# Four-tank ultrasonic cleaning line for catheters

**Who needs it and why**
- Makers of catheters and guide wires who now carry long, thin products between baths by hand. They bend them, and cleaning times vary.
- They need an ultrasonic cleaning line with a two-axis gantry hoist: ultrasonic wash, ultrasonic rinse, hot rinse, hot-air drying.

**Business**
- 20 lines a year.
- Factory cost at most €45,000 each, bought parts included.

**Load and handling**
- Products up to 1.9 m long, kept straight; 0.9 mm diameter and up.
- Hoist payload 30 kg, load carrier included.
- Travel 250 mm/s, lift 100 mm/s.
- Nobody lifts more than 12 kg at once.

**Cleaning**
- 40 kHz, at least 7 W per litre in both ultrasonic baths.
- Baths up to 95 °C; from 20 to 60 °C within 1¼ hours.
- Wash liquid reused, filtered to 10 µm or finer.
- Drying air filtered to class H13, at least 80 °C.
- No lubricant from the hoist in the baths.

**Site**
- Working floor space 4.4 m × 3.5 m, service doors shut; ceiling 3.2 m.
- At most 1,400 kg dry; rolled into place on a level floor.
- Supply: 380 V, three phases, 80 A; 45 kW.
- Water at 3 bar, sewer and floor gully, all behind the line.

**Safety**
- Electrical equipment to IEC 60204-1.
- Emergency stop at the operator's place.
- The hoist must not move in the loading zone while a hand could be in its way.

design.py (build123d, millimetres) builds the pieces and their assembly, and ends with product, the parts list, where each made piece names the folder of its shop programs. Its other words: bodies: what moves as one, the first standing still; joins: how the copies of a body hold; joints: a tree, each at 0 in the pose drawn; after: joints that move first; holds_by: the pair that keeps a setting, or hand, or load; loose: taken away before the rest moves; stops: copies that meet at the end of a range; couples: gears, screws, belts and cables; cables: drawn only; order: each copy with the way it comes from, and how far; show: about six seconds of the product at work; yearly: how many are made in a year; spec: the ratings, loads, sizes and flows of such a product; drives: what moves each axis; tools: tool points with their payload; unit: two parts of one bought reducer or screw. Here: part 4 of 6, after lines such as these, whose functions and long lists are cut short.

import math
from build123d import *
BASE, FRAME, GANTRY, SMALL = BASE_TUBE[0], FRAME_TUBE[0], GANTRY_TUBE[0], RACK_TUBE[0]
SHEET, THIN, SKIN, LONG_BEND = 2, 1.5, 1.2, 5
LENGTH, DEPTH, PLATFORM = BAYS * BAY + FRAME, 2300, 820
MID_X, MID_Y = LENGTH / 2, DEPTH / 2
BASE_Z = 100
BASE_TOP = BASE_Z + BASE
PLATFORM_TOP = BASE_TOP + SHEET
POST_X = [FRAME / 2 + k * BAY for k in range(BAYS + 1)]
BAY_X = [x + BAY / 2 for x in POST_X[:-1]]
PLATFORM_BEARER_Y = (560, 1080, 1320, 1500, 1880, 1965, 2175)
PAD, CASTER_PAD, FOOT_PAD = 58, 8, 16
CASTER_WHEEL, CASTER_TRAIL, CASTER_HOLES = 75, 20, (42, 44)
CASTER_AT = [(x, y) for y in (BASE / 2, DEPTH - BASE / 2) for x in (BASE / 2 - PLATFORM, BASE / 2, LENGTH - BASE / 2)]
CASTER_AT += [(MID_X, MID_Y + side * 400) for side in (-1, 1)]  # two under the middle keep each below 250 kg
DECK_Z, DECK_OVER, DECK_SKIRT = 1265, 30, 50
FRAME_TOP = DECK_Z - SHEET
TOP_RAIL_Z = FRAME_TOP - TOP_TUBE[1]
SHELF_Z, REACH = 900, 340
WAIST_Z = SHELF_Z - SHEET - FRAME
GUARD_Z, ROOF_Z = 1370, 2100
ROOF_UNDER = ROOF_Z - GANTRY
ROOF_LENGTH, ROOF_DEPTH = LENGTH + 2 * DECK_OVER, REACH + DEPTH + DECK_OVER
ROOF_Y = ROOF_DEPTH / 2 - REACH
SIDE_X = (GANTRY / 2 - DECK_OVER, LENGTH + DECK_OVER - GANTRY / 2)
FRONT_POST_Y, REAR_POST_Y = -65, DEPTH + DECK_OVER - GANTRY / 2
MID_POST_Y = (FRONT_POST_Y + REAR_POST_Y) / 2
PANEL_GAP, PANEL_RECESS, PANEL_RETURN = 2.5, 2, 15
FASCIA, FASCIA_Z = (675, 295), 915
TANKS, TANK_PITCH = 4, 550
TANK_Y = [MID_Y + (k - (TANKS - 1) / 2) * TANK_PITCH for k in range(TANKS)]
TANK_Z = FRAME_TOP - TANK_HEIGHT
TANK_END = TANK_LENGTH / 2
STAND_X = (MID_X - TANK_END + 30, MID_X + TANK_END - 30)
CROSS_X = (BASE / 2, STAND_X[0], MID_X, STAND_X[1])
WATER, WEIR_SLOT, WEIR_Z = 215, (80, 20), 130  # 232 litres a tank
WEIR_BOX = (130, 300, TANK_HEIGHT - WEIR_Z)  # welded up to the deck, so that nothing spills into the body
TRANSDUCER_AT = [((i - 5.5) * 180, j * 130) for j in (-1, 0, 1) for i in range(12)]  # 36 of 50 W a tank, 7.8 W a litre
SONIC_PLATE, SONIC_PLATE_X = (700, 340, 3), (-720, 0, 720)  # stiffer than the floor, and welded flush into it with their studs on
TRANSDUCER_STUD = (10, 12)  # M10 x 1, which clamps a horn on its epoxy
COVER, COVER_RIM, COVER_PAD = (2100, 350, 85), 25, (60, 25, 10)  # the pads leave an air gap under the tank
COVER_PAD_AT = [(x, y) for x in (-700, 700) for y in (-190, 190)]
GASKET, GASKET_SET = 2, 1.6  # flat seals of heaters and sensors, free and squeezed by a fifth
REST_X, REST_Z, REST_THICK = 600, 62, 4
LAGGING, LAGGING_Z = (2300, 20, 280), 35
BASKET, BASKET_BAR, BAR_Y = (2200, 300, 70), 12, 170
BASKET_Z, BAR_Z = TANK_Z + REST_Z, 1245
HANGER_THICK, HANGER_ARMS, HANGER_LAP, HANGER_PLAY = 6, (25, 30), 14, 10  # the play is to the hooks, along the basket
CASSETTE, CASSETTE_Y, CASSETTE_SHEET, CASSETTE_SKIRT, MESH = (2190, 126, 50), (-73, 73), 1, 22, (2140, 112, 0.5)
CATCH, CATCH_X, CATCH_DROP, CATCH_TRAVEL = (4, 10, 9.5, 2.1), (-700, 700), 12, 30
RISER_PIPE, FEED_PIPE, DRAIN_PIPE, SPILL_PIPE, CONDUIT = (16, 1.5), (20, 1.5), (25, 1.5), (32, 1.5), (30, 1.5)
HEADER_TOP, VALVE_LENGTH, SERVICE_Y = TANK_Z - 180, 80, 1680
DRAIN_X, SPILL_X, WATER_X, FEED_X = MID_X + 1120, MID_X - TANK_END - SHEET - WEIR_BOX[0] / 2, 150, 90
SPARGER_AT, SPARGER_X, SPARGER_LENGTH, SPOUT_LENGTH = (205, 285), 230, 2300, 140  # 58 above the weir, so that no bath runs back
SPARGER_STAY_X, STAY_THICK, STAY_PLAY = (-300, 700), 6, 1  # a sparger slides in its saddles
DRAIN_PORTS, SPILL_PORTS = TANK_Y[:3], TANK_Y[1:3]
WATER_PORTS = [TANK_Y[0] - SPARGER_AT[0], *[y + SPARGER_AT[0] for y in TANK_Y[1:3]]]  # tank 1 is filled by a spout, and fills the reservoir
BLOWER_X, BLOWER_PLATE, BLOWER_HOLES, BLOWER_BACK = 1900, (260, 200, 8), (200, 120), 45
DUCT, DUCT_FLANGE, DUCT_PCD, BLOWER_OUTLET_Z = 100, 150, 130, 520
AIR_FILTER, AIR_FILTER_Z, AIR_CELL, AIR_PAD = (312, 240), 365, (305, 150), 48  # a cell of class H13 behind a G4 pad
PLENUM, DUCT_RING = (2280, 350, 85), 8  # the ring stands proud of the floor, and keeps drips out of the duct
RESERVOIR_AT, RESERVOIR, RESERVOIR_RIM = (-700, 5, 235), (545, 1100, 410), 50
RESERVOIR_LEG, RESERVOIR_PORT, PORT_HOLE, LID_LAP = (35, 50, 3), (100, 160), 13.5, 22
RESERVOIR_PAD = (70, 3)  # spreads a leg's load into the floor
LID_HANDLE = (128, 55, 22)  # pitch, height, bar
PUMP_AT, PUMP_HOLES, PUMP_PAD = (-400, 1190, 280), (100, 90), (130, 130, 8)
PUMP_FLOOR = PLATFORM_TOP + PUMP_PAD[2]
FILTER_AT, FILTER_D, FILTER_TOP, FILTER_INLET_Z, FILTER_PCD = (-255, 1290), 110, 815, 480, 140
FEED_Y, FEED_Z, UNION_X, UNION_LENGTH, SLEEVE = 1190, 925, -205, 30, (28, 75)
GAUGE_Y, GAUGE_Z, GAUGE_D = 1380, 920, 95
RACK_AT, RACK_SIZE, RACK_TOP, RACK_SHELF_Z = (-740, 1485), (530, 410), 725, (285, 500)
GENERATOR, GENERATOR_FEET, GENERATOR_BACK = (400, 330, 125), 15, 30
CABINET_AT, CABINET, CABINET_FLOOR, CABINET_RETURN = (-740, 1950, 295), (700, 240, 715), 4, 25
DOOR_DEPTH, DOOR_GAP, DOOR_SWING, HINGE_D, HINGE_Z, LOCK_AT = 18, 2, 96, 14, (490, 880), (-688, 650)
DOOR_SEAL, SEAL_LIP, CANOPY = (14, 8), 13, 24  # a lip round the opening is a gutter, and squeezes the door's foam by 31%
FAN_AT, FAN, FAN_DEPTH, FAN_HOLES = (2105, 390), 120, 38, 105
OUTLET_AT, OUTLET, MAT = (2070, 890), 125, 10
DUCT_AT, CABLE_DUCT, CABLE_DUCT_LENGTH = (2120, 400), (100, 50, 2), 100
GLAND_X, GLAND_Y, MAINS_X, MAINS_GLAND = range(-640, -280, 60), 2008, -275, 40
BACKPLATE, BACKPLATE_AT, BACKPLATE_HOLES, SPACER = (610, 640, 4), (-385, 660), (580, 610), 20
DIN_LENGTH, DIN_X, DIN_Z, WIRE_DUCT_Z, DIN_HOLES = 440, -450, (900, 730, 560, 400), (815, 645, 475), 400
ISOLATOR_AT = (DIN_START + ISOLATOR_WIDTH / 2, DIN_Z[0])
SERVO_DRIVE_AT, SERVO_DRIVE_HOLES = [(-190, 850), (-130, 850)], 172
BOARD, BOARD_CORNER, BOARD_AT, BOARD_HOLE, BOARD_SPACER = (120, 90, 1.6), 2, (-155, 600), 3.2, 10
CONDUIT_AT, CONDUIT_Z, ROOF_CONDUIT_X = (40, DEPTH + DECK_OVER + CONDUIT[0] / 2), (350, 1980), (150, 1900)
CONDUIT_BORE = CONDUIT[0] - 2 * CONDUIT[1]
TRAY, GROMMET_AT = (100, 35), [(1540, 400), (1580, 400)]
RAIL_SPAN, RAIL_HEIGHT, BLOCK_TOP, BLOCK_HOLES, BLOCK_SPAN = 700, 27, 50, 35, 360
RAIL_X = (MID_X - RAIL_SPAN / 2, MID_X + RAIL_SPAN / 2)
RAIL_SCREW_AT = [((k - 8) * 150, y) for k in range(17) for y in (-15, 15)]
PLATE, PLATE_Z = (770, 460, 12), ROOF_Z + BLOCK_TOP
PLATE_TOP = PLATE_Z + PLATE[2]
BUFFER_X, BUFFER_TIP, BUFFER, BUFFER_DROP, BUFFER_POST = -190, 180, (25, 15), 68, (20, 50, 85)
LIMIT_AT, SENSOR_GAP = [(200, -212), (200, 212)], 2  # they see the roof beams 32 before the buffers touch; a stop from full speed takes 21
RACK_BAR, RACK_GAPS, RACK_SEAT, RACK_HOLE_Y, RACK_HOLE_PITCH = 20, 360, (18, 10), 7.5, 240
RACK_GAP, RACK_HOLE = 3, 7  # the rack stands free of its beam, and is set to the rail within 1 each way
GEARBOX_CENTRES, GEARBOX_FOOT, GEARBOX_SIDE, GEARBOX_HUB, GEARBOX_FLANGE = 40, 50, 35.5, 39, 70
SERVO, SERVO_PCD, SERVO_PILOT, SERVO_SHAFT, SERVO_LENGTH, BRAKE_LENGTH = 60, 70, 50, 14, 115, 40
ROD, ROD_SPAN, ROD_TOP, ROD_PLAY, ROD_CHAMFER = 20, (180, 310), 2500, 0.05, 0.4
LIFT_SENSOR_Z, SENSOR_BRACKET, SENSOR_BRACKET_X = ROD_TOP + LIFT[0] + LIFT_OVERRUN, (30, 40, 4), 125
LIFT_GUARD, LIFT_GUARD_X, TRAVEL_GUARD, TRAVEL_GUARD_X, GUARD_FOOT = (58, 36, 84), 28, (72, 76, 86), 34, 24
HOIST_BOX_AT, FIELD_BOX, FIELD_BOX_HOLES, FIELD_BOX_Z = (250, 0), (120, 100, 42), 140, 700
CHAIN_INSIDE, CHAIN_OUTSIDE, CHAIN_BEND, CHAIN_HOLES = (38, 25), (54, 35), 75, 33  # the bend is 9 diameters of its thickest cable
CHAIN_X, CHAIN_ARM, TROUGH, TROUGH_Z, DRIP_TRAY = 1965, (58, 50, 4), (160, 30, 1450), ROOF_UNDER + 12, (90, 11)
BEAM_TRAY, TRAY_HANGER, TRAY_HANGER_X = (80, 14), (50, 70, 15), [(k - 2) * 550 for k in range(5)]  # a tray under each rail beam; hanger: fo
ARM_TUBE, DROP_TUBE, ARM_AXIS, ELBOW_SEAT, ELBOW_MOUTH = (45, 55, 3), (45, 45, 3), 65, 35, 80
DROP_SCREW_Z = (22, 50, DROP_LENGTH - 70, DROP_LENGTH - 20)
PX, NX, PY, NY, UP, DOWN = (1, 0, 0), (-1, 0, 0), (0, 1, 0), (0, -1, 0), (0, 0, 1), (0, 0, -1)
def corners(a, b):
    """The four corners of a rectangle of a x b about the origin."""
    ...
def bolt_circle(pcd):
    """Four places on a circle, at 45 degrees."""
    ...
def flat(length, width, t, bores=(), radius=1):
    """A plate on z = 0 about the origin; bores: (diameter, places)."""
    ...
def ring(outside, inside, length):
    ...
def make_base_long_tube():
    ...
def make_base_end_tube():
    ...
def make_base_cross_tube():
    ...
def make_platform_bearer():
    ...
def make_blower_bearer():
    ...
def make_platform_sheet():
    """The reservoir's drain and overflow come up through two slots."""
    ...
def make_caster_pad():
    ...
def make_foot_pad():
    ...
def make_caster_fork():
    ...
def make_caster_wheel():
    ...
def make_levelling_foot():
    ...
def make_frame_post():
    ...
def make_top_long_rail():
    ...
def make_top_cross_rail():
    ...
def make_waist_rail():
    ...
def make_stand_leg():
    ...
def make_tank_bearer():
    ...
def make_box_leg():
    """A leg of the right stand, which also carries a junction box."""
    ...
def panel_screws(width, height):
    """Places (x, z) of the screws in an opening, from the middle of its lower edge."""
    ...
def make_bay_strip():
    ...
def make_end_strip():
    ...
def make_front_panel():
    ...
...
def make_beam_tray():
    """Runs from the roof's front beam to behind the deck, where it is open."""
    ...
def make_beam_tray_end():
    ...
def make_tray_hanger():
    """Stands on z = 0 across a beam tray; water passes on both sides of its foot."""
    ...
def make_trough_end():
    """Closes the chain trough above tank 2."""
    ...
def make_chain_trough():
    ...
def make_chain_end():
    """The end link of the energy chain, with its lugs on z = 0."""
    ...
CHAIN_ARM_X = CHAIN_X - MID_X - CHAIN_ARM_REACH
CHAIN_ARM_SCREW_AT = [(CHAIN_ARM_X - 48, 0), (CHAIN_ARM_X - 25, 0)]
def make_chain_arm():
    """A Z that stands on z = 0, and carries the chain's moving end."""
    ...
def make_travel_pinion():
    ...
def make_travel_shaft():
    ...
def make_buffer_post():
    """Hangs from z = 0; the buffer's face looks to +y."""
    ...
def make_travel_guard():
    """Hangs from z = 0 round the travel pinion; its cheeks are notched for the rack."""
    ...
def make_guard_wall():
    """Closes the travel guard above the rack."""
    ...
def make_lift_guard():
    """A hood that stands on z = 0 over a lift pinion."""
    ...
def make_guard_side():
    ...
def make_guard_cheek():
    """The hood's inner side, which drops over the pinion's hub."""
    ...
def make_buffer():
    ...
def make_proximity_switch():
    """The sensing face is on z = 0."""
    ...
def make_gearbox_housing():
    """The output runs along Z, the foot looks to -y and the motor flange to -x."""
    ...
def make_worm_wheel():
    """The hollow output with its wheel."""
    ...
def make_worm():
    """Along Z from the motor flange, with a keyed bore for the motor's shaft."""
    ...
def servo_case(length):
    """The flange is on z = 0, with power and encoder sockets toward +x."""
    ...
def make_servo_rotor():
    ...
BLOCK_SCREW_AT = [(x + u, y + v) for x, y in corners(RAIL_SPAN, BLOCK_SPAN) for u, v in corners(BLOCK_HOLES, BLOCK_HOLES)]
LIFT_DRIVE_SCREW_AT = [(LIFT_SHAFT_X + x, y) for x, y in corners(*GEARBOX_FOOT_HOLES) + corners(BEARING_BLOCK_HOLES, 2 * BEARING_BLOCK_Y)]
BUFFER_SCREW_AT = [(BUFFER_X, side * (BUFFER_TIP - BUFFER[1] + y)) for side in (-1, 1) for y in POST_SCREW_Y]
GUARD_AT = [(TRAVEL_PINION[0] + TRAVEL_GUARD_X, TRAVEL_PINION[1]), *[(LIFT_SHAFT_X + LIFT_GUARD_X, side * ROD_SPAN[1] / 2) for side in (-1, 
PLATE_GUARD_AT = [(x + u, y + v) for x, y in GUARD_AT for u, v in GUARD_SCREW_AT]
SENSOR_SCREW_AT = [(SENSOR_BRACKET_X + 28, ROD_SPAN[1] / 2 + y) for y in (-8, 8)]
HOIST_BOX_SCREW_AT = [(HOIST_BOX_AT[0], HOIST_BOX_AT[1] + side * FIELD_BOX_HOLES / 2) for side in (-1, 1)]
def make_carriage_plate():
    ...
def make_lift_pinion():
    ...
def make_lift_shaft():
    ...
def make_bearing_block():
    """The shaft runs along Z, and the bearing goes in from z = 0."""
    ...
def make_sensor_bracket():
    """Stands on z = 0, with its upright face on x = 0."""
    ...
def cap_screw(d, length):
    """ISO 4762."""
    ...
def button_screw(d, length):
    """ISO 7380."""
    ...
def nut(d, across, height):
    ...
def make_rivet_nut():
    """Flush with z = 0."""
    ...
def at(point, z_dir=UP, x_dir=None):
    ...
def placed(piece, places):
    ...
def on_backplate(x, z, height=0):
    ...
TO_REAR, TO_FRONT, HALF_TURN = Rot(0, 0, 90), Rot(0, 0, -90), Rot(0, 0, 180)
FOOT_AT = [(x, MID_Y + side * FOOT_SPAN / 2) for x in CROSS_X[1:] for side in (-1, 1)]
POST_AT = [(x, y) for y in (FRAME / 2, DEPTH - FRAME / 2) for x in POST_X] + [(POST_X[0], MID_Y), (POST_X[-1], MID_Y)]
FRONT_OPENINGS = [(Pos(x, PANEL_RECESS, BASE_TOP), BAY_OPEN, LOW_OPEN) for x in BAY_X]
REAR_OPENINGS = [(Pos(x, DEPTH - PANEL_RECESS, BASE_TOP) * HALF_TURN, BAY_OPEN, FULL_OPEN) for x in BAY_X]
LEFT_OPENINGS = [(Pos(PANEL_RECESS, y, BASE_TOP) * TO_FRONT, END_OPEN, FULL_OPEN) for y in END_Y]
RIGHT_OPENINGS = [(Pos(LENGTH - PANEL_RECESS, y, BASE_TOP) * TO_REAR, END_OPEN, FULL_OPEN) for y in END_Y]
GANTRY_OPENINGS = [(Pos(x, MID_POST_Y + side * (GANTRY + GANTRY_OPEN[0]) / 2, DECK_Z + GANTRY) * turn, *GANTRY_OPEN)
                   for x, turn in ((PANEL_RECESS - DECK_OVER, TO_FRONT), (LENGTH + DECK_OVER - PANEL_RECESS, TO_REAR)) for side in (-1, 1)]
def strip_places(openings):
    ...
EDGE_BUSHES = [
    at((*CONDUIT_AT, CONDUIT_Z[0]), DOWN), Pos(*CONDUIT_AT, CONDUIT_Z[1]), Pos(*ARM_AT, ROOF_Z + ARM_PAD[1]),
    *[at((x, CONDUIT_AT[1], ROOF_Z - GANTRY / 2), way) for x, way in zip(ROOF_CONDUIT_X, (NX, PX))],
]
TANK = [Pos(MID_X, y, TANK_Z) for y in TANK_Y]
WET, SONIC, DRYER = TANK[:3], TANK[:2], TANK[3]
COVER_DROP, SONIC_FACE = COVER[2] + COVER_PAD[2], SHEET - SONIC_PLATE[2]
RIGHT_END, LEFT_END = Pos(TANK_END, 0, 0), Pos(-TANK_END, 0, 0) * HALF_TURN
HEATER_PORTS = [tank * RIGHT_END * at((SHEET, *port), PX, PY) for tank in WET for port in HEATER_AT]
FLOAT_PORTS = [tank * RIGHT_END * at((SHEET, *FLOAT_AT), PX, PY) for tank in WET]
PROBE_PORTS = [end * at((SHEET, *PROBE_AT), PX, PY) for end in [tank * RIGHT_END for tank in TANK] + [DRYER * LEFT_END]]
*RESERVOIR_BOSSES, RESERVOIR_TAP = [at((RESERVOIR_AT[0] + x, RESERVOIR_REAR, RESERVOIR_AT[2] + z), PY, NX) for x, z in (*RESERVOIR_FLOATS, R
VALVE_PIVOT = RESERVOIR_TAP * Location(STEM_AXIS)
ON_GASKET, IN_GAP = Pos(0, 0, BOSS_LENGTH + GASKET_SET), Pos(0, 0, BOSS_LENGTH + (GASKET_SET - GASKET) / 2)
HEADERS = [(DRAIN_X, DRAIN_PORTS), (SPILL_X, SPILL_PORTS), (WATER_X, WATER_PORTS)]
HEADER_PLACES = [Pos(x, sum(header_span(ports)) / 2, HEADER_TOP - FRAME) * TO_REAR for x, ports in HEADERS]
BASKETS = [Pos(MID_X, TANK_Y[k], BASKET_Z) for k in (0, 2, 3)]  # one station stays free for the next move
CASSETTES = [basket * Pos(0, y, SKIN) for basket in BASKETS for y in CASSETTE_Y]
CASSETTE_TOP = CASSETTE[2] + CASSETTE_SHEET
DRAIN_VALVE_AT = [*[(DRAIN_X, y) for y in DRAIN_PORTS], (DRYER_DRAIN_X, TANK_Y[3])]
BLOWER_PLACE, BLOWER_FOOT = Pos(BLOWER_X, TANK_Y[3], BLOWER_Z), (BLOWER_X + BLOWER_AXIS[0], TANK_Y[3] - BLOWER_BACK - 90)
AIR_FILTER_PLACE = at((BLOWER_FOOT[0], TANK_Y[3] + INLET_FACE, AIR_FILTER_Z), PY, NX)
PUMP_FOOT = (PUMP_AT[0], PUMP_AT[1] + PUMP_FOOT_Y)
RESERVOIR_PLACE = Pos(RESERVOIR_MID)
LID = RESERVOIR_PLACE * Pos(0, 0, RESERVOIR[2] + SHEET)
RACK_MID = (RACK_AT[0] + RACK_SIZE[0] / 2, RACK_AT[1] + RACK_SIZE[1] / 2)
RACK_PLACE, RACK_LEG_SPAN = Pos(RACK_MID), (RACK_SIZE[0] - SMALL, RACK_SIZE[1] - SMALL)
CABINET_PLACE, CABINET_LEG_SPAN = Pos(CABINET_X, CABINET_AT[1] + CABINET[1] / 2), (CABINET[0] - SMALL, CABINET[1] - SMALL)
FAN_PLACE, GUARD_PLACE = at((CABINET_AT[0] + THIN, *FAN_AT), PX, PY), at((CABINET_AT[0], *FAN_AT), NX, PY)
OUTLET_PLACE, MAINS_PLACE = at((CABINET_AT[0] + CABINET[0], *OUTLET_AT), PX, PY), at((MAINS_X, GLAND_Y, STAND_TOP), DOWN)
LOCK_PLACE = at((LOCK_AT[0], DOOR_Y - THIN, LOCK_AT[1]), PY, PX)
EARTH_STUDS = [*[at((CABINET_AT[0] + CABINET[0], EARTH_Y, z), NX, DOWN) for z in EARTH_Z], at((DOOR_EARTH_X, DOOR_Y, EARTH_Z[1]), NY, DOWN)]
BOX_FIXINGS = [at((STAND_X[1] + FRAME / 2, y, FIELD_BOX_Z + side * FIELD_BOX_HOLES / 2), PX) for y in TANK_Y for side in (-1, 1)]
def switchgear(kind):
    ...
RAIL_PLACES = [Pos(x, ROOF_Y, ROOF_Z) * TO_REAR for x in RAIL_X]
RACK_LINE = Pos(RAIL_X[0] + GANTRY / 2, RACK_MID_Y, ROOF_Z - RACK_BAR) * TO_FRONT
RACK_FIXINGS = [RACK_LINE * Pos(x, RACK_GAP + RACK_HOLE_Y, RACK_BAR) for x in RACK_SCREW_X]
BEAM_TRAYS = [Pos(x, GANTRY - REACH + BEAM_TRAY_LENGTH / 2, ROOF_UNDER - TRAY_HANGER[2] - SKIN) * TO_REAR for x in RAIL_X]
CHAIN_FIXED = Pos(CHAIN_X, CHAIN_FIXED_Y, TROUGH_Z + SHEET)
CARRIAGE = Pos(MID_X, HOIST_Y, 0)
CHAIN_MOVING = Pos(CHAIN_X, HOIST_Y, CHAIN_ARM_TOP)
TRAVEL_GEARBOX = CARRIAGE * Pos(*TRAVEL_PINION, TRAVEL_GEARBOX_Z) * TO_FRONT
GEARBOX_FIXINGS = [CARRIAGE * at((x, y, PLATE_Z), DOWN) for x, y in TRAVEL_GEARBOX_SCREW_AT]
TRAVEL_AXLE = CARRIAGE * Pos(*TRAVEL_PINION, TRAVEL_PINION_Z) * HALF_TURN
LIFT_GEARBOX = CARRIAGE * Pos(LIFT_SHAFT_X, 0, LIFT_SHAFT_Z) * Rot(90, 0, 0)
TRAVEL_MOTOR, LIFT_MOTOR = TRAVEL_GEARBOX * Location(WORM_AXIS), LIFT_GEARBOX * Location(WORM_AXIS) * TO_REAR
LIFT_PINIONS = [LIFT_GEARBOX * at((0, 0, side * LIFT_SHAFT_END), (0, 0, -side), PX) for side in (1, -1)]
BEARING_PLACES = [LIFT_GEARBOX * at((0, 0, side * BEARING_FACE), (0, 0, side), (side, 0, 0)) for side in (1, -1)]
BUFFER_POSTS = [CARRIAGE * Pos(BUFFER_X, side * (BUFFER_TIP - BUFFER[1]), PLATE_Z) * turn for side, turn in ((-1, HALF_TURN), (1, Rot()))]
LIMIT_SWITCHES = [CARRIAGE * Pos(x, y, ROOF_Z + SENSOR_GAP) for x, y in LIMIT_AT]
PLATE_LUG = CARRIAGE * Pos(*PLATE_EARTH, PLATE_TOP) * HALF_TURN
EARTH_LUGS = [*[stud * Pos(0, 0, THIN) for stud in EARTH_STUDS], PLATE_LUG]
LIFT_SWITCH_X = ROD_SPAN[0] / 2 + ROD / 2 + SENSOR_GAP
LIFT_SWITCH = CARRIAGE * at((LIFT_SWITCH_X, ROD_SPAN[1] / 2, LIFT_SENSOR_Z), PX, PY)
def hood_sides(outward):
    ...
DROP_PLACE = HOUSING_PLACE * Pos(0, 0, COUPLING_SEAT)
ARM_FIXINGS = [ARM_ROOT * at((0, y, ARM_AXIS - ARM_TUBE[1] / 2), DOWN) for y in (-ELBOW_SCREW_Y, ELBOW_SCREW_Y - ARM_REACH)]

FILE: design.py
DROP_FIXINGS = [DROP_PLACE * at((-DROP_TUBE[0] / 2, 0, z), NX) for z in DROP_SCREW_Z]
CHAIN_FIXINGS = [end * Pos(side * CHAIN_HOLES, 0) for end in (CHAIN_FIXED, CHAIN_MOVING) for side in (-1, 1)]

if __name__ == "__main__":
    assembly = Compound(children=[
        # Base
        *placed(make_base_long_tube(), [Pos((LENGTH - PLATFORM) / 2, BASE / 2, BASE_Z), Pos((LENGTH - PLATFORM) / 2, DEPTH - BASE / 2, BASE_Z) * HALF_TURN]),  # Base long tube
        *placed(make_base_end_tube(), [Pos(BASE / 2 - PLATFORM, MID_Y, BASE_Z) * TO_FRONT, Pos(LENGTH - BASE / 2, MID_Y, BASE_Z) * TO_REAR]),  # Base end tube
        *placed(make_base_cross_tube(), [Pos(x, MID_Y, BASE_Z) * TO_REAR for x in CROSS_X]),  # Base cross tube
        *placed(make_platform_bearer(), [Pos((BASE - PLATFORM) / 2, y, BASE_TOP - FRAME) for y in PLATFORM_BEARER_Y]),  # Platform bearer
        *placed(make_blower_bearer(), [Pos(sum(CROSS_X[2:]) / 2, BLOWER_FOOT[1] + y, BASE_TOP - FRAME) for y in (-95, 95)]),  # Blower bearer
        Pos(-PLATFORM / 2, MID_Y, BASE_TOP) * make_platform_sheet(),  # Platform sheet-1
        *placed(make_caster_pad(), [Pos(x, y, BASE_Z - CASTER_PAD) for x, y in CASTER_AT]),  # Caster pad
        *placed(make_caster_fork(), [Pos(x, y, BASE_Z - CASTER_PAD) for x, y in CASTER_AT]),  # Caster fork
        *placed(make_caster_wheel(), [at((x - CASTER_TRAIL, y, CASTER_WHEEL / 2), PY) for x, y in CASTER_AT]),  # Caster wheel
        *placed(button_screw(6, 10), [at((x + u, y + v, BASE_Z - CASTER_PAD - 3), DOWN) for x, y in CASTER_AT for u, v in corners(*CASTER_HOLES)]),  # Caster screw
        *placed(make_foot_pad(), [Pos(x, y, BASE_Z - FOOT_PAD) for x, y in FOOT_AT]),  # Foot pad
        *placed(make_levelling_foot(), [Pos(x, y, 0) for x, y in FOOT_AT]),  # Levelling foot
        *placed(nut(16, 24, 14.8), [at((x, y, BASE_Z - FOOT_PAD), DOWN) for x, y in FOOT_AT]),  # Foot nut
        # Lower frame and panels
        *placed(make_frame_post(), [Pos(x, y, BASE_TOP) for x, y in POST_AT]),  # Frame post
        *placed(make_top_long_rail(), [Pos(MID_X, y, TOP_RAIL_Z) for y in (FRAME / 2, DEPTH - FRAME / 2)]),  # Top long rail
        *placed(make_top_cross_rail(), [Pos(x, MID_Y, TOP_RAIL_Z) * TO_REAR for x in (POST_X[0], POST_X[-1])]),  # Top cross rail
        *placed(make_waist_rail(), [Pos(x, FRAME / 2, WAIST_Z) for x in BAY_X]),  # Waist rail
        *placed(make_stand_leg(), [Pos(STAND_X[0], y, BASE_TOP) for y in TANK_Y]),  # Stand leg
        *placed(make_box_leg(), [Pos(STAND_X[1], y, BASE_TOP) for y in TANK_Y]),  # Box leg
        *placed(make_tank_bearer(), [Pos(x, MID_Y, TANK_Z - FRAME) * TO_REAR for x in STAND_X]),  # Tank bearer
        *placed(make_bay_strip(), strip_places(FRONT_OPENINGS + REAR_OPENINGS)),  # Bay strip
        *placed(make_end_strip(), strip_places(LEFT_OPENINGS + RIGHT_OPENINGS)),  # End strip
        *placed(make_front_panel(), [opening[0] for opening in FRONT_OPENINGS]),  # Front panel
        *placed(make_rear_panel(), [REAR_OPENINGS[k][0] for k in (0, 1, 3)]),  # Rear panel
        REAR_OPENINGS[2][0] * make_intake_panel(),  # Intake panel-1
        LEFT_OPENINGS[0][0] * make_left_front_panel(),  # Left front panel-1
        LEFT_OPENINGS[1][0] * make_left_rear_panel(),  # Left rear panel-1
        *placed(make_right_panel(), [opening[0] for opening in RIGHT_OPENINGS]),  # Right panel
        *placed(button_screw(5, 8), [place * at((x, 0, z), NY) for place, *size in FRONT_OPENINGS + REAR_OPENINGS + LEFT_OPENINGS + RIGHT_OPENINGS + GANTRY_OPENINGS for x, z in panel_screws(*size)]),  # Panel screw
        *placed(make_upper_panel(), [Pos(x, PANEL_RECESS, WAIST_Z + FRAME) for x in BAY_X]),  # Upper panel
        *placed(make_blue_fascia(), [at((x, PANEL_RECESS, FASCIA_Z + FASCIA[1] / 2), NY, PX) for x in BAY_X]),  # Blue fascia
        Pos(MID_X, DUCT_AT[0], BASE_TOP) * make_long_cable_tray(),  # Long cable tray-1
        Pos(STAND_X[1] + FRAME / 2 + TRAY[0] / 2, MID_Y + 70, BASE_TOP) * TO_REAR * make_cross_cable_tray(),  # Cross cable tray-1
        # Deck, shelf and gantry
        Pos(-DECK_OVER, MID_Y, DECK_Z) * make_weir_deck(),  # Weir deck-1
        *placed(make_weir_lid(), [Pos(HATCH_X, y, DECK_Z) for y in TANK_Y[:3]]),  # Weir lid
        Pos(LENGTH + DECK_OVER, MID_Y, DECK_Z) * HALF_TURN * make_deck_end(),  # Deck end-1
        *placed(make_deck_edge(), [Pos(MID_X, -DECK_OVER, DECK_Z), Pos(MID_X, DEPTH + DECK_OVER, DECK_Z) * HALF_TURN]),  # Deck edge
        *placed(make_deck_divider(), [Pos(MID_X, y + TANK_PITCH / 2, FRAME_TOP) for y in TANK_Y[:-1]]),  # Deck divider
        Pos(MID_X, GANTRY / 2 - REACH, SHELF_Z - SHEET - GANTRY) * make_shelf_tube(),  # Shelf tube-1
        *placed(make_shelf_end_arm(), [at((SIDE_X[0], -REACH / 2, SHELF_Z - SHEET - GANTRY), UP, NY), at((SIDE_X[1], -REACH / 2, SHELF_Z - SHEET), DOWN, NY)]),  # Shelf end arm
        *placed(make_shelf_cap(), [at((x, 0, SHELF_Z - SHEET - GANTRY / 2), PY, PX) for x in (-DECK_OVER / 2, LENGTH + DECK_OVER / 2)]),  # Shelf cap
        *placed(make_shelf_arm(), [Pos(x, (GANTRY - REACH) / 2, WAIST_Z) * TO_REAR for x in POST_X[1:-1]]),  # Shelf arm
        *placed(make_shelf_sheet(), [Pos(MID_X + side * ROOF_LENGTH / 4, -REACH / 2, SHELF_Z - SHEET) for side in (-1, 1)]),  # Shelf sheet
        *placed(make_front_post(), [Pos(x, FRONT_POST_Y, SHELF_Z) for x in SIDE_X]),  # Front post
        *placed(make_middle_post(), [Pos(x, MID_POST_Y, DECK_Z + GANTRY) for x in SIDE_X]),  # Middle post
        *placed(make_rear_post(), [Pos(x, REAR_POST_Y, DECK_Z) for x in SIDE_X]),  # Rear post
        *placed(make_side_rail(), [Pos(x, MID_POST_Y, DECK_Z) * TO_REAR for x in SIDE_X]),  # Side rail
        Pos(MID_X, FRONT_POST_Y, GUARD_Z) * make_guard_rail(),  # Guard rail-1
        *placed(make_gantry_strip(), strip_places(GANTRY_OPENINGS)),  # Gantry strip
        *placed(make_gantry_guard(), [opening[0] for opening in GANTRY_OPENINGS]),  # Gantry guard
        Pos(MID_X, GANTRY / 2 - REACH, ROOF_UNDER) * make_roof_front_beam(),  # Roof front beam-1
        Pos(MID_X, REAR_POST_Y, ROOF_UNDER) * HALF_TURN * make_roof_rear_beam(),  # Roof rear beam-1
        Pos(SIDE_X[0], ROOF_Y, ROOF_UNDER) * TO_FRONT * make_roof_left_beam(),  # Roof left beam-1
        Pos(SIDE_X[1], ROOF_Y, ROOF_UNDER) * TO_REAR * make_roof_right_beam(),  # Roof right beam-1
        *placed(make_rail_beam(), [Pos(x, ROOF_Y, ROOF_UNDER) * TO_REAR for x in RAIL_X]),  # Rail beam
        Pos(CONDUIT_AT[0] - 18, DEPTH + DECK_OVER / 2, CONDUIT_Z[0] + 100) * TO_REAR * make_conduit_stay(),  # Conduit stay-1
        Pos(*CONDUIT_AT, CONDUIT_Z[0]) * make_riser_conduit(),  # Riser conduit-1
        Pos(ROOF_CONDUIT_X[0], CONDUIT_AT[1], ROOF_Z - GANTRY / 2) * make_roof_conduit(),  # Roof conduit-1
        *placed(edge_bush(CONDUIT_BORE), EDGE_BUSHES),  # Edge bush
        at((SIDE_X[0], DEPTH + DECK_OVER, ROOF_Z - GANTRY / 2), PY) * edge_bush(BEAM_ENTRY),  # Beam bush-1
        # Tanks and baskets
        *placed(make_sonic_tank_shell(), SONIC),  # Sonic tank shell
        *placed(make_transducer_plate(), [tank * Pos(x, 0, SONIC_FACE) for tank in SONIC for x in SONIC_PLATE_X]),  # Transducer plate
        WET[2] * make_wet_tank_shell(),  # Wet tank shell-1
        DRYER * make_dryer_shell(),  # Dryer shell-1
        *placed(make_heater_end(), [tank * RIGHT_END for tank in WET]),  # Heater end
        WET[0] * LEFT_END * make_spout_end(),  # Spout end-1
        *placed(make_weir_end(), [tank * LEFT_END for tank in WET[1:]]),  # Weir end
        *placed(make_dryer_end(), [DRYER * RIGHT_END, DRYER * LEFT_END]),  # Dryer end
        *placed(make_weir_box(), [tank * Pos(-TANK_END - SHEET - WEIR_BOX[0], 0, WEIR_Z) * TO_FRONT for tank in WET]),  # Weir box
        *placed(make_weir_floor(), [Pos(SPILL_X, y, WEIR_UNDER) for y in TANK_Y[:3]]),  # Weir floor
        *placed(make_heater_boss(), HEATER_PORTS),  # Heater boss
        *placed(make_sensor_boss(), [*FLOAT_PORTS, *PROBE_PORTS, *RESERVOIR_BOSSES]),  # Sensor boss
        *placed(make_basket_rest(), [tank * at((side * REST_X - REST_THICK / 2, 0, SHEET), PX, PY) for tank in TANK for side in (-1, 1)]),  # Basket rest
        *placed(make_basket_guide(), [tank * end * at((0, REST_THICK / 2, 0), NY, PX) for tank in TANK for end in (RIGHT_END, LEFT_END)]),  # Basket guide
        *placed(stud(*TRANSDUCER_STUD), [tank * at((x, y, SONIC_FACE), DOWN) for tank in SONIC for x, y in sorted(TRANSDUCER_AT)]),  # Transducer stud

        *placed(make_transducer(), [tank * Pos(x, y, SONIC_FACE) for tank in SONIC for x, y in sorted(TRANSDUCER_AT)]),  # Transducer
        *placed(make_cover_pad(), [tank * Pos(x, y, -COVER_PAD[2]) for tank in SONIC for x, y in COVER_PAD_AT]),  # Cover pad
        *placed(make_transducer_cover(), [tank * Pos(0, 0, -COVER_DROP) for tank in SONIC]),  # Transducer cover
        *placed(button_screw(6, 10), [tank * at((x, y, -COVER_PAD[2] - SKIN), DOWN) for tank in SONIC for x, y in COVER_PAD_AT]),  # Cover screw
        DRYER * Pos(0, 0, -PLENUM[2]) * make_dryer_plenum(),  # Dryer plenum-1
        *placed(make_plenum_end(), [DRYER * at((side * PLENUM[0] / 2, 0, -PLENUM[2] / 2), (side, 0, 0), PY) for side in (-1, 1)]),  # Plenum end
        Pos(BLOWER_X, TANK_Y[3], PLENUM_Z + SHEET) * make_duct_ring(),  # Duct ring-1
        *placed(ring(42, 33.5, GASKET), [port * IN_GAP for port in HEATER_PORTS]),  # Heater gasket
        *placed(ring(27, 21.2, GASKET), [port * IN_GAP for port in [*FLOAT_PORTS, *PROBE_PORTS, *RESERVOIR_BOSSES]]),  # Sensor gasket
        *placed(make_immersion_heater(), [port * ON_GASKET for port in HEATER_PORTS]),  # Immersion heater
        *placed(tank_sensor(17, 22), [port * ON_GASKET for port in [*FLOAT_PORTS, *RESERVOIR_BOSSES]]),  # Float switch
        *placed(tank_sensor(6, 24), [port * ON_GASKET for port in PROBE_PORTS]),  # Temperature probe
        *placed(make_lagging(), [tank * Pos(0, side * (TANK_OUT + LAGGING[1] / 2), LAGGING_Z) for tank in TANK for side in (-1, 1)]),  # Lagging
        *placed(make_basket_tray(), BASKETS),  # Basket tray
        *placed(make_basket_hanger(), [basket * at((x, 0, 0), PX, PY) for basket in BASKETS for x in (-HANGER_X - HANGER_THICK, HANGER_X)]),  # Basket hanger
        *placed(make_basket_bar(), [basket * Pos(0, side * BAR_Y, BAR_Z - BASKET_Z) for basket in BASKETS for side in (-1, 1)]),  # Basket bar
        *placed(make_cassette(), CASSETTES),  # Cassette
        *placed(make_cassette_lid(), [cassette * at((0, 0, CASSETTE_TOP), DOWN, PX) for cassette in CASSETTES]),  # Cassette lid
        *placed(make_cassette_mesh(), [cassette * Pos(0, 0, z) for cassette in CASSETTES for z in (CASSETTE_SHEET, CASSETTE_TOP)]),  # Cassette mesh
        *placed(make_catch_stud(), [cassette * at((x, side * (CASSETTE[1] / 2 - CASSETTE_SHEET), CASSETTE[2] - CATCH_DROP), (0, side, 0)) for cassette in CASSETTES for side in (-1, 1) for x in CATCH_X]),  # Catch stud
        *placed(make_corner_cap(), [cassette * Pos(x, y) * Rot(0, 0, turn) for cassette in CASSETTES for (x, y), turn in zip(corners(*CASSETTE[:2]), (0, -90, 90, 180))]),  # Corner cap
        # Pipes
        *placed(make_sparger(), [Pos(SPARGER_X, y + SPARGER_AT[0], SPARGER_Z) for y in TANK_Y[:3]]),  # Sparger
        *placed(make_sparger_cap(), [at((SPARGER_X + SPARGER_LENGTH, y + SPARGER_AT[0], SPARGER_Z), PX) for y in TANK_Y[:3]]),  # Sparger cap
        *placed(make_sparger_stay(), [tank * at((x, *SPARGER_AT), PX, PY) for tank in WET for x in SPARGER_STAY_X]),  # Sparger stay
        *placed(make_drain_stub(), [Pos(DRAIN_X, y, VALVE_TOP) for y in DRAIN_PORTS]),  # Drain stub
        Pos(*DRAIN_VALVE_AT[3], VALVE_TOP) * make_plenum_stub(),  # Plenum stub-1
        *placed(make_spill_pipe(), [Pos(SPILL_X, y, HEADER_TOP) for y in SPILL_PORTS]),  # Spill pipe
        HEADER_PLACES[0] * make_drain_header(),  # Drain header-1
        HEADER_PLACES[1] * make_spill_header(),  # Spill header-1
        HEADER_PLACES[2] * make_water_header(),  # Water header-1
        *placed(make_header_cap(), [at((x, y, HEADER_TOP - FRAME / 2), way, PX) for x, ports in HEADERS for y, way in zip(header_span(ports), (NY, PY))]),  # Header cap
        *placed(make_service_pipe(), [Pos(x, SERVICE_Y, HEADER_TOP - FRAME) for x in (DRAIN_X, WATER_X)]),  # Service pipe
        Pos(SPILL_X, SERVICE_Y, HEADER_TOP - FRAME) * make_spill_outlet(),  # Spill outlet-1
        Pos(*DRAIN_VALVE_AT[3], HEADER_TOP) * make_dryer_drain(),  # Dryer drain-1
        *placed(motor_valve(DRAIN_PIPE), [Pos(x, y, HEADER_TOP) for x, y in DRAIN_VALVE_AT]),  # Drain valve
        *placed(motor_valve(FEED_PIPE), [Pos(WATER_X, y, HEADER_TOP) for y in WATER_PORTS]),  # Fill valve
        *placed(make_flow_regulator(), [Pos(WATER_X, y, VALVE_TOP) for y in WATER_PORTS]),  # Flow regulator
        *placed(make_fill_elbow(), [Pos(WATER_X, y, FILL_Z) for y in WATER_PORTS]),  # Fill elbow
        Pos(SPARGER_X, WATER_PORTS[0], SPARGER_Z) * make_fill_spout(),  # Fill spout-1
        Pos(SPILL_X, TANK_Y[0], WEIR_UNDER) * make_return_pipe(),  # Return pipe-1
        Pos(UNION_X + UNION_LENGTH, FEED_Y, FEED_Z) * make_feed_pipe(),  # Feed pipe-1
        at((PANEL_RECESS, FEED_Y, FEED_Z), NX) * make_wall_sleeve(),  # Wall sleeve-1
        at((UNION_X, FEED_Y, FEED_Z), PX, UP) * make_clamp_union(),  # Clamp union-1
        Pos(FILTER_AT[0], FEED_Y, RISER_Z + 25) * make_filter_riser(),  # Filter riser-1
        Pos(*PUMP_AT[:2], PUMP_AT[2] + PUMP_OUTLET) * make_pump_pipe(),  # Pump pipe-1
        # Dryer, pump and filter
        Pos(*BLOWER_FOOT, BASE_TOP) * make_blower_plate(),  # Blower plate-1
        BLOWER_PLACE * make_blower(),  # Blower-1
        AIR_FILTER_PLACE * make_air_filter_box(),  # Air filter box-1
        AIR_FILTER_PLACE * Pos(0, 0, AIR_FILTER[1] - AIR_CELL[1] - AIR_PAD) * make_air_filter(),  # Air filter-1
        *placed(button_screw(5, 10), [BLOWER_PLACE * at((x, y + SHEET, z), PY) for x, y, z in INLET_SCREW_AT]),  # Air filter screw
        Pos(BLOWER_X, TANK_Y[3], BLOWER_OUTLET_Z) * make_air_orifice(),  # Air orifice-1
        Pos(BLOWER_X, TANK_Y[3], DUCT_HEATER_Z) * make_duct_heater(),  # Duct heater-1
        *placed(button_screw(5, 12), [at((BLOWER_X + x, TANK_Y[3] + y, z), way) for z, way in ((DUCT_HEATER_Z + 4, UP), (PLENUM_Z - 4, DOWN)) for x, y in bolt_circle(DUCT_PCD)]),  # Duct screw
        Pos(*PUMP_FOOT, PLATFORM_TOP) * make_pump_pad(),  # Pump pad-1
        Pos(PUMP_AT) * make_pump(),  # Pump-1
        Pos(*FILTER_AT, PLATFORM_TOP) * make_filter_pad(),  # Filter pad-1
        Pos(*FILTER_AT, PUMP_FLOOR) * make_filter_housing(),  # Filter housing-1
        Pos(*FILTER_AT, CARTRIDGE_Z) * ring(64, 28, CARTRIDGE),  # Filter cartridge-1
        Pos(*FILTER_AT, FILTER_TOP + 4) * make_filter_cap(),  # Filter cap-1
        Pos(FILTER_AT[0], GAUGE_Y, RISER_Z + 25) * make_gauge(),  # Gauge-1
        at((FILTER_AT[0] - 27, GAUGE_Y, GAUGE_Z), NX, UP) * make_gauge_dial(),  # Gauge dial-1
        *placed(button_screw(6, 12), [Pos(foot[0] + x, foot[1] + y, z + 5) for foot, z, pattern in ((BLOWER_FOOT, BLOWER_Z, corners(*BLOWER_HOLES)), (PUMP_FOOT, PUMP_FLOOR, corners(*PUMP_HOLES)), (FILTER_AT, PUMP_FLOOR, bolt_circle(FILTER_PCD))) for x, y in pattern]),  # Foot screw
        # Reservoir
        RESERVOIR_PLACE * make_reservoir_shell(),  # Reservoir shell-1
        RESERVOIR_PLACE * at((0, SHEET - RESERVOIR[1] / 2, RESERVOIR[2] / 2), NY, PX) * make_reservoir_front(),  # Reservoir front-1
        RESERVOIR_PLACE * at((0, RESERVOIR[1] / 2, RESERVOIR[2] / 2), NY, PX) * make_reservoir_rear(),  # Reservoir rear-1
        RESERVOIR_PLACE * Pos(0, 0, RESERVOIR[2]) * make_reservoir_rim(),  # Reservoir rim-1
        *placed(make_reservoir_leg(), [Pos(RESERVOIR_MID[0] + x, RESERVOIR_MID[1] + y, PLATFORM_TOP) * Rot(0, 0, turn) for (x, y), turn in zip(corners(*RESERVOIR[:2]), (0, -90, 90, 180))]),  # Reservoir leg
        *placed(make_reservoir_pad(), [RESERVOIR_PLACE * Pos(x, y, -RESERVOIR_PAD[1]) for x, y in corners(RESERVOIR[0] - RESERVOIR_PAD[0], RESERVOIR[1] - RESERVOIR_PAD[0])]),  # Reservoir pad
        at((RESERVOIR_AT[0] + RESERVOIR_PORT[0], RESERVOIR_AT[1], RESERVOIR_AT[2] + RESERVOIR_PORT[1]), NY) * make_port_plug(),  # Port plug-1
        RESERVOIR_TAP * make_reservoir_valve(),  # Reservoir valve-1
        VALVE_PIVOT * make_valve_lever(),  # Valve lever-1
        Pos(TAP_END) * make_reservoir_drain(),  # Reservoir drain-1
        Pos(OVERFLOW_AT) * make_overflow_pipe(),  # Overflow pipe-1
        LID * make_reservoir_lid(),  # Reservoir lid-1
        *placed(make_lid_rib(), [LID * at((0, side * (RESERVOIR_OPEN[1] / 2 - 40), 0), DOWN, PX) for side in (-1, 1)]),  # Lid rib
        LID * Pos(0, 0, THIN) * TO_REAR * bow_handle(*LID_HANDLE),  # Lid handle-1
        *placed(button_screw(5, 10), [LID * at((0, side * LID_HANDLE[0] / 2, 0), DOWN) for side in (-1, 1)]),  # Lid screw
        # Generators
        *placed(make_stand_upright(), [RACK_PLACE * Pos(x, y, PLATFORM_TOP) for x, y in corners(*RACK_LEG_SPAN)]),  # Stand upright
        *placed(make_stand_top_tube(), [RACK_PLACE * Pos(0, side * RACK_LEG_SPAN[1] / 2, RACK_TOP - SMALL) for side in (-1, 1)]),  # Stand top tube
        *placed(make_stand_cap(), [RACK_PLACE * at((x, y, RACK_TOP - SMALL / 2), (x, 0, 0), PY) for x, y in corners(RACK_SIZE[0] - 2 * SHEET, RACK_LEG_SPAN[1])]),  # Stand cap
        *placed(make_stand_side_tube(), [RACK_PLACE * Pos(0, side * RACK_LEG_SPAN[1] / 2, z - SMALL) for z in RACK_SHELF_Z for side in (-1, 1)]),  # Stand side tube
        *placed(make_stand_cross_tube(), [RACK_PLACE * Pos(side * RACK_LEG_SPAN[0] / 2, 0, z - SMALL) * TO_REAR for z in (*RACK_SHELF_Z, RACK_TOP) for side in (-1, 1)]),  # Stand cross tube
        *placed(make_stand_shelf(), [RACK_PLACE * Pos(0, 0, z) for z in RACK_SHELF_Z]),  # Stand shelf
        RACK_PLACE * Pos(0, 0, RACK_TOP) * make_stand_top_sheet(),  # Stand top sheet-1
        *placed(make_generator(), [Pos(RACK_AT[0] + GENERATOR_BACK, RACK_MID[1], z + THIN) for z in RACK_SHELF_Z]),  # Generator
        # Cabinet
        *placed(make_cabinet_leg(), [CABINET_PLACE * Pos(x, y, PLATFORM_TOP) for x, y in corners(*CABINET_LEG_SPAN)]),  # Cabinet leg
        *placed(make_cabinet_long_tube(), [CABINET_PLACE * turn * Pos(0, -CABINET_LEG_SPAN[1] / 2, STAND_TOP - SMALL) for turn in (Rot(), HALF_TURN)]),  # Cabinet long tube
        *placed(make_cabinet_end_tube(), [CABINET_PLACE * turn * Pos(0, -CABINET_LEG_SPAN[0] / 2, STAND_TOP - SMALL) for turn in (TO_FRONT, TO_REAR)]),  # Cabinet end tube
        CABINET_PLACE * Pos(0, 0, STAND_TOP) * make_cabinet_floor(),  # Cabinet floor-1
        Pos(CABINET_X, *CABINET_AT[1:]) * make_cabinet_wrap(),  # Cabinet wrap-1
        CABINET_PLACE * Pos(0, CANOPY / 2, CABINET_AT[2] + CABINET[2]) * make_cabinet_roof(),  # Cabinet roof-1
        *placed(make_cabinet_lintel(), [Pos(CABINET_X, CABINET_BACK, DOOR_Z) * Rot(0, turn, 0) * Pos(0, 0, DOOR_OPEN[1] / 2) for turn in (180, 0)]),  # Cabinet lintel
        *placed(make_cabinet_jamb(), [at((CABINET_X + side * DOOR_OPEN[0] / 2, CABINET_BACK + SEAL_LIP / 2, DOOR_Z), (side, 0, 0), UP) for side in (-1, 1)]),  # Cabinet jamb
        Pos(CABINET_AT[0] + CABINET[0] + CABLE_DUCT_LENGTH / 2, DUCT_AT[0], DUCT_AT[1] - CABLE_DUCT[1] / 2) * make_cable_duct(),  # Cable duct-1
        Pos(CABINET_AT[0] + CABINET[0] + CABLE_DUCT_LENGTH - 30, *DUCT_AT) * make_duct_seal(),  # Duct seal-1
        at((CABINET_X, DOOR_Y, DOOR_Z), NY, PX) * make_cabinet_door(),  # Cabinet door-1
        at((CABINET_X, DOOR_Y - THIN, DOOR_Z), NY, PX) * make_door_seal(),  # Door seal-1
        *placed(make_hinge_pin_half(), [Pos(*HINGE_AT, z) for z in HINGE_Z]),  # Hinge pin half
        *placed(make_hinge_cap_half(), [Pos(*HINGE_AT, z) for z in HINGE_Z]),  # Hinge cap half
        LOCK_PLACE * make_lock_body(),  # Lock body-1
        LOCK_PLACE * make_lock_cam(),  # Lock cam-1
        LOCK_PLACE * Pos(0, 0, THIN) * nut(22, 27, 4),  # Lock nut-1
        at((ISOLATOR_AT[0], DOOR_Y, ISOLATOR_AT[1]), PY, PX) * make_isolator_handle(),  # Isolator handle-1
        *placed(stud(6, 16), EARTH_STUDS),  # Earth stud
        *placed(make_earth_lug(), EARTH_LUGS),  # Earth lug
        *placed(nut(6, 10, 5.2), [lug * Pos(0, 0, 1) for lug in EARTH_LUGS[:3]]),  # Earth nut
        *placed(make_backplate_spacer(), [on_backplate(BACKPLATE_AT[0] + x, BACKPLATE_AT[1] + z, -BACKPLATE[2] - SPACER) for x, z in corners(*BACKPLATE_HOLES)]),  # Backplate spacer
        on_backplate(*BACKPLATE_AT, -BACKPLATE[2]) * make_backplate(),  # Backplate-1
        *placed(button_screw(6, 12), [on_backplate(BACKPLATE_AT[0] + x, BACKPLATE_AT[1] + z) for x, z in corners(*BACKPLATE_HOLES)]),  # Backplate screw
        *placed(make_din_rail(), [on_backplate(DIN_X, z) for z in DIN_Z]),  # DIN rail
        *placed(make_wire_duct(), [on_backplate(DIN_X, z) for z in WIRE_DUCT_Z]),  # Wire duct
        *placed(make_servo_amplifier(), [on_backplate(x, z) for x, z in SERVO_DRIVE_AT]),  # Servo amplifier
        *placed(button_screw(4, 8), [on_backplate(x, z, t) for t, places in ((1, DIN_SCREW_AT), (2, WIRE_DUCT_SCREW_AT), (3, DRIVE_SCREW_AT)) for x, z in places]),  # Switchgear screw
        *switchgear("Main isolator"),  # Main isolator
        *switchgear("Earth leakage breaker"),  # Earth leakage breaker
        *switchgear("Three-pole breaker"),  # Three-pole breaker
        *switchgear("Dryer breaker"),  # Dryer breaker
        *switchgear("Two-pole breaker"),  # Two-pole breaker
        *switchgear("Power supply"),  # Power supply
        *switchgear("Safety relay"),  # Safety relay
        *switchgear("Temperature module"),  # Temperature module
        *switchgear("Motor starter"),  # Motor starter
        *switchgear("PLC"),  # PLC
        *switchgear("Contactor"),  # Contactor
        *switchgear("Solid-state relay"),  # Solid-state relay
        *switchgear("Signal terminals"),  # Signal terminals
        *switchgear("Terminal strip"),  # Terminal strip
        *placed(make_board_spacer(), [on_backplate(x, z) for x, z in BOARD_SCREW_AT]),  # Board spacer
        on_backplate(*BOARD_AT, BOARD_SPACER) * make_interlock_board(),  # Interlock board-1
        *placed(button_screw(3, 6), [on_backplate(x, z, BOARD_SPACER + BOARD[2]) for x, z in BOARD_SCREW_AT]),  # Board screw
        FAN_PLACE * make_fan_frame(),  # Fan frame-1
        FAN_PLACE * make_fan_rotor(),  # Fan rotor-1
        FAN_PLACE * Pos(0, 0, FAN_DEPTH) * make_fan_filter(),  # Fan filter-1
        FAN_PLACE * Pos(0, 0, FAN_DEPTH) * flat(FAN - 4, FAN - 4, MAT, radius=4),  # Fan mat-1
        OUTLET_PLACE * make_outlet_filter(),  # Outlet filter-1
        OUTLET_PLACE * Pos(0, 0, -MAT) * flat(OUTLET - 4, OUTLET - 4, MAT),  # Outlet mat-1
        GUARD_PLACE * make_fan_guard(),  # Fan guard-1
        *placed(button_screw(4, 16), [GUARD_PLACE * Pos(x, y, 3) for x, y in corners(FAN_HOLES, FAN_HOLES)]),  # Fan screw
        *placed(cable_gland(25), [at((x, GLAND_Y, STAND_TOP), DOWN) for x in GLAND_X]),  # Cable gland
        MAINS_PLACE * cable_gland(MAINS_GLAND, 12),  # Mains gland-1
        MAINS_PLACE * at((0, 0, -CABINET_FLOOR), DOWN) * nut(MAINS_GLAND, 46, 5),  # Gland nut-1
        *placed(make_grommet(), [at((PANEL_RECESS + SKIN, y, z), NX) for y, z in GROMMET_AT] + [tank * at((SKIN - COVER[0] / 2, TRANSDUCER_AT[0][1], 35 - COVER_DROP), NX) for tank in SONIC]),  # Grommet
        *placed(make_junction_box(), [at((STAND_X[1] + FRAME / 2, y, FIELD_BOX_Z), PX, UP) for y in TANK_Y] + [CARRIAGE * Pos(*HOIST_BOX_AT, PLATE_TOP) * TO_REAR]),  # Junction box
        *placed(make_rivet_nut(), BOX_FIXINGS + CHAIN_FIXINGS[:2] + ARM_FIXINGS + DROP_FIXINGS[:2]),  # Rivet nut
        *placed(button_screw(5, 12), [place * Pos(0, 0, 3) for place in BOX_FIXINGS]),  # Box screw
        # Track
        *placed(make_rail(), RAIL_PLACES),  # Rail
        *placed(button_screw(5, 10), [rail * Pos(x, y, 5) for rail in RAIL_PLACES for x, y in RAIL_SCREW_AT]),  # Track screw
        RACK_LINE * make_rack_seat(),  # Rack seat-1
        RACK_LINE * Pos(0, RACK_GAP) * make_travel_rack(),  # Travel rack-1
        *placed(ring(10, 5.3, 1), RACK_FIXINGS),  # Rack washer
        *placed(cap_screw(5, 30), [place * Pos(0, 0, 1) for place in RACK_FIXINGS]),  # Rack screw
        RACK_LINE * Pos(0, DRIP_TRAY[0] / 2, -RACK_SEAT[1] - DRIP_TRAY[1]) * make_drip_tray(),  # Drip tray-1
        *placed(make_beam_tray(), BEAM_TRAYS),  # Beam tray
        *placed(make_beam_tray_end(), [tray * at((-BEAM_TRAY_LENGTH / 2, 0, BEAM_TRAY[1] / 2), NX, PY) for tray in BEAM_TRAYS]),  # Beam tray end
        *placed(make_tray_hanger(), [tray * Pos(x, 0, SKIN) for tray in BEAM_TRAYS for x in TRAY_HANGER_X]),  # Tray hanger
        Pos(RAIL_X[1] + GANTRY / 2 + TROUGH[0] / 2, REAR_POST_Y - GANTRY / 2 - TROUGH[2] / 2, TROUGH_Z) * TO_REAR * make_chain_trough(),  # Chain trough-1
        at((RAIL_X[1] + GANTRY / 2 + TROUGH[0] / 2, REAR_POST_Y - GANTRY / 2 - TROUGH[2], TROUGH_Z + TROUGH[1] / 2), NY, PX) * make_trough_end(),  # Trough end-1
        *placed(make_chain_end(), [CHAIN_FIXED, CHAIN_MOVING]),  # Chain end
        *placed(button_screw(5, 12), [place * Pos(0, 0, 3) for place in CHAIN_FIXINGS]),  # Chain screw
        # Carriage
        *placed(make_rail_block(), [CARRIAGE * Pos(x, y, ROOF_Z) * TO_REAR for x, y in corners(RAIL_SPAN, BLOCK_SPAN)]),  # Rail block
        CARRIAGE * Pos(0, 0, PLATE_Z) * make_carriage_plate(),  # Carriage plate-1
        *placed(cap_screw(6, 20), [CARRIAGE * Pos(x, y, PLATE_TOP) for x, y in BLOCK_SCREW_AT]),  # Block screw
        *placed(ring(12, 6.4, 1.6), GEARBOX_FIXINGS),  # Gearbox washer
        *placed(cap_screw(6, 20), [place * Pos(0, 0, 1.6) for place in GEARBOX_FIXINGS]),  # Gearbox screw
        *placed(cap_screw(6, 25), [CARRIAGE * at((x, y, z), way) for places, z, way in ((BUFFER_SCREW_AT, PLATE_TOP, UP), (LIFT_DRIVE_SCREW_AT, PLATE_Z, DOWN)) for x, y in places]),  # Drive screw
        *placed(make_buffer_post(), BUFFER_POSTS),  # Buffer post
        *placed(make_buffer(), [post * at((0, 0, -BUFFER_DROP), PY) for post in BUFFER_POSTS]),  # Buffer
        CARRIAGE * Pos(SENSOR_BRACKET_X, ROD_SPAN[1] / 2, PLATE_TOP) * make_sensor_bracket(),  # Sensor bracket-1
        CARRIAGE * Pos(CHAIN_ARM_X, 0, PLATE_TOP) * make_chain_arm(),  # Chain arm-1
        *placed(button_screw(5, 12), [CARRIAGE * at((x, y, z), way) for places, z, way in ((PLATE_GUARD_AT[:2], PLATE_Z - THIN, DOWN), (PLATE_GUARD_AT[2:], PLATE_TOP + THIN, UP), (SENSOR_SCREW_AT, PLATE_TOP + SENSOR_BRACKET[2], UP), (HOIST_BOX_SCREW_AT, PLATE_TOP + 3, UP), (CHAIN_ARM_SCREW_AT, PLATE_TOP + CHAIN_ARM[2], UP)) for x, y in places]),  # Bracket screw

        CARRIAGE * Pos(*GUARD_AT[0], PLATE_Z) * make_travel_guard(),  # Travel guard-1
        *placed(make_lift_guard(), [CARRIAGE * Pos(x, y, PLATE_TOP) for x, y in GUARD_AT[1:]]),  # Lift guard
        *placed(make_guard_cheek(), hood_sides(-1)),  # Guard cheek
        *placed(make_guard_side(), hood_sides(1)),  # Guard side
        CARRIAGE * at((GUARD_AT[0][0] - TRAVEL_GUARD[0], GUARD_AT[0][1], PLATE_Z), PX, PY) * make_guard_wall(),  # Guard wall-1
        PLATE_LUG * Pos(0, 0, 1) * button_screw(6, 12),  # Earth screw-1
        *placed(make_proximity_switch(), [*LIMIT_SWITCHES, LIFT_SWITCH]),  # Limit switch
        *placed(nut(12, 18, 6), [CARRIAGE * Pos(x, y, z) for z in (PLATE_TOP, PLATE_Z - 6) for x, y in LIMIT_AT] + [LIFT_SWITCH * Pos(0, 0, SENSOR_BRACKET_X - LIFT_SWITCH_X + z) for z in (SENSOR_BRACKET[2], -6)]),  # Switch nut
        # Travel drive
        TRAVEL_GEARBOX * make_gearbox_housing(),  # Travel gearbox-1
        TRAVEL_AXLE * Pos(0, 0, TRAVEL_HUB + GEARBOX_HUB) * make_worm_wheel(),  # Travel worm wheel-1
        TRAVEL_MOTOR * make_worm(),  # Travel worm-1
        TRAVEL_MOTOR * servo_case(SERVO_LENGTH),  # Travel motor-1
        TRAVEL_MOTOR * make_servo_rotor(),  # Travel rotor-1
        TRAVEL_AXLE * make_travel_shaft(),  # Travel shaft-1
        TRAVEL_AXLE * make_travel_pinion(),  # Travel pinion-1
        TRAVEL_AXLE * Pos(0, 0, TRAVEL_HUB + 2 * GEARBOX_HUB) * ring(24, 6.6, 2),  # Shaft washer-1
        TRAVEL_AXLE * Pos(0, 0, TRAVEL_HUB + 2 * GEARBOX_HUB + 2) * button_screw(6, 16),  # Shaft screw-1
        # Lift drive
        LIFT_GEARBOX * make_gearbox_housing(),  # Lift gearbox-1
        LIFT_GEARBOX * make_worm_wheel(),  # Lift worm wheel-1
        LIFT_MOTOR * make_worm(),  # Lift worm-1
        LIFT_MOTOR * servo_case(SERVO_LENGTH + BRAKE_LENGTH),  # Lift motor-1
        LIFT_MOTOR * make_servo_rotor(),  # Lift rotor-1
        LIFT_GEARBOX * make_lift_shaft(),  # Lift shaft-1
        *placed(make_lift_pinion(), LIFT_PINIONS),  # Lift pinion
        *placed(make_bearing_block(), BEARING_PLACES),  # Bearing block
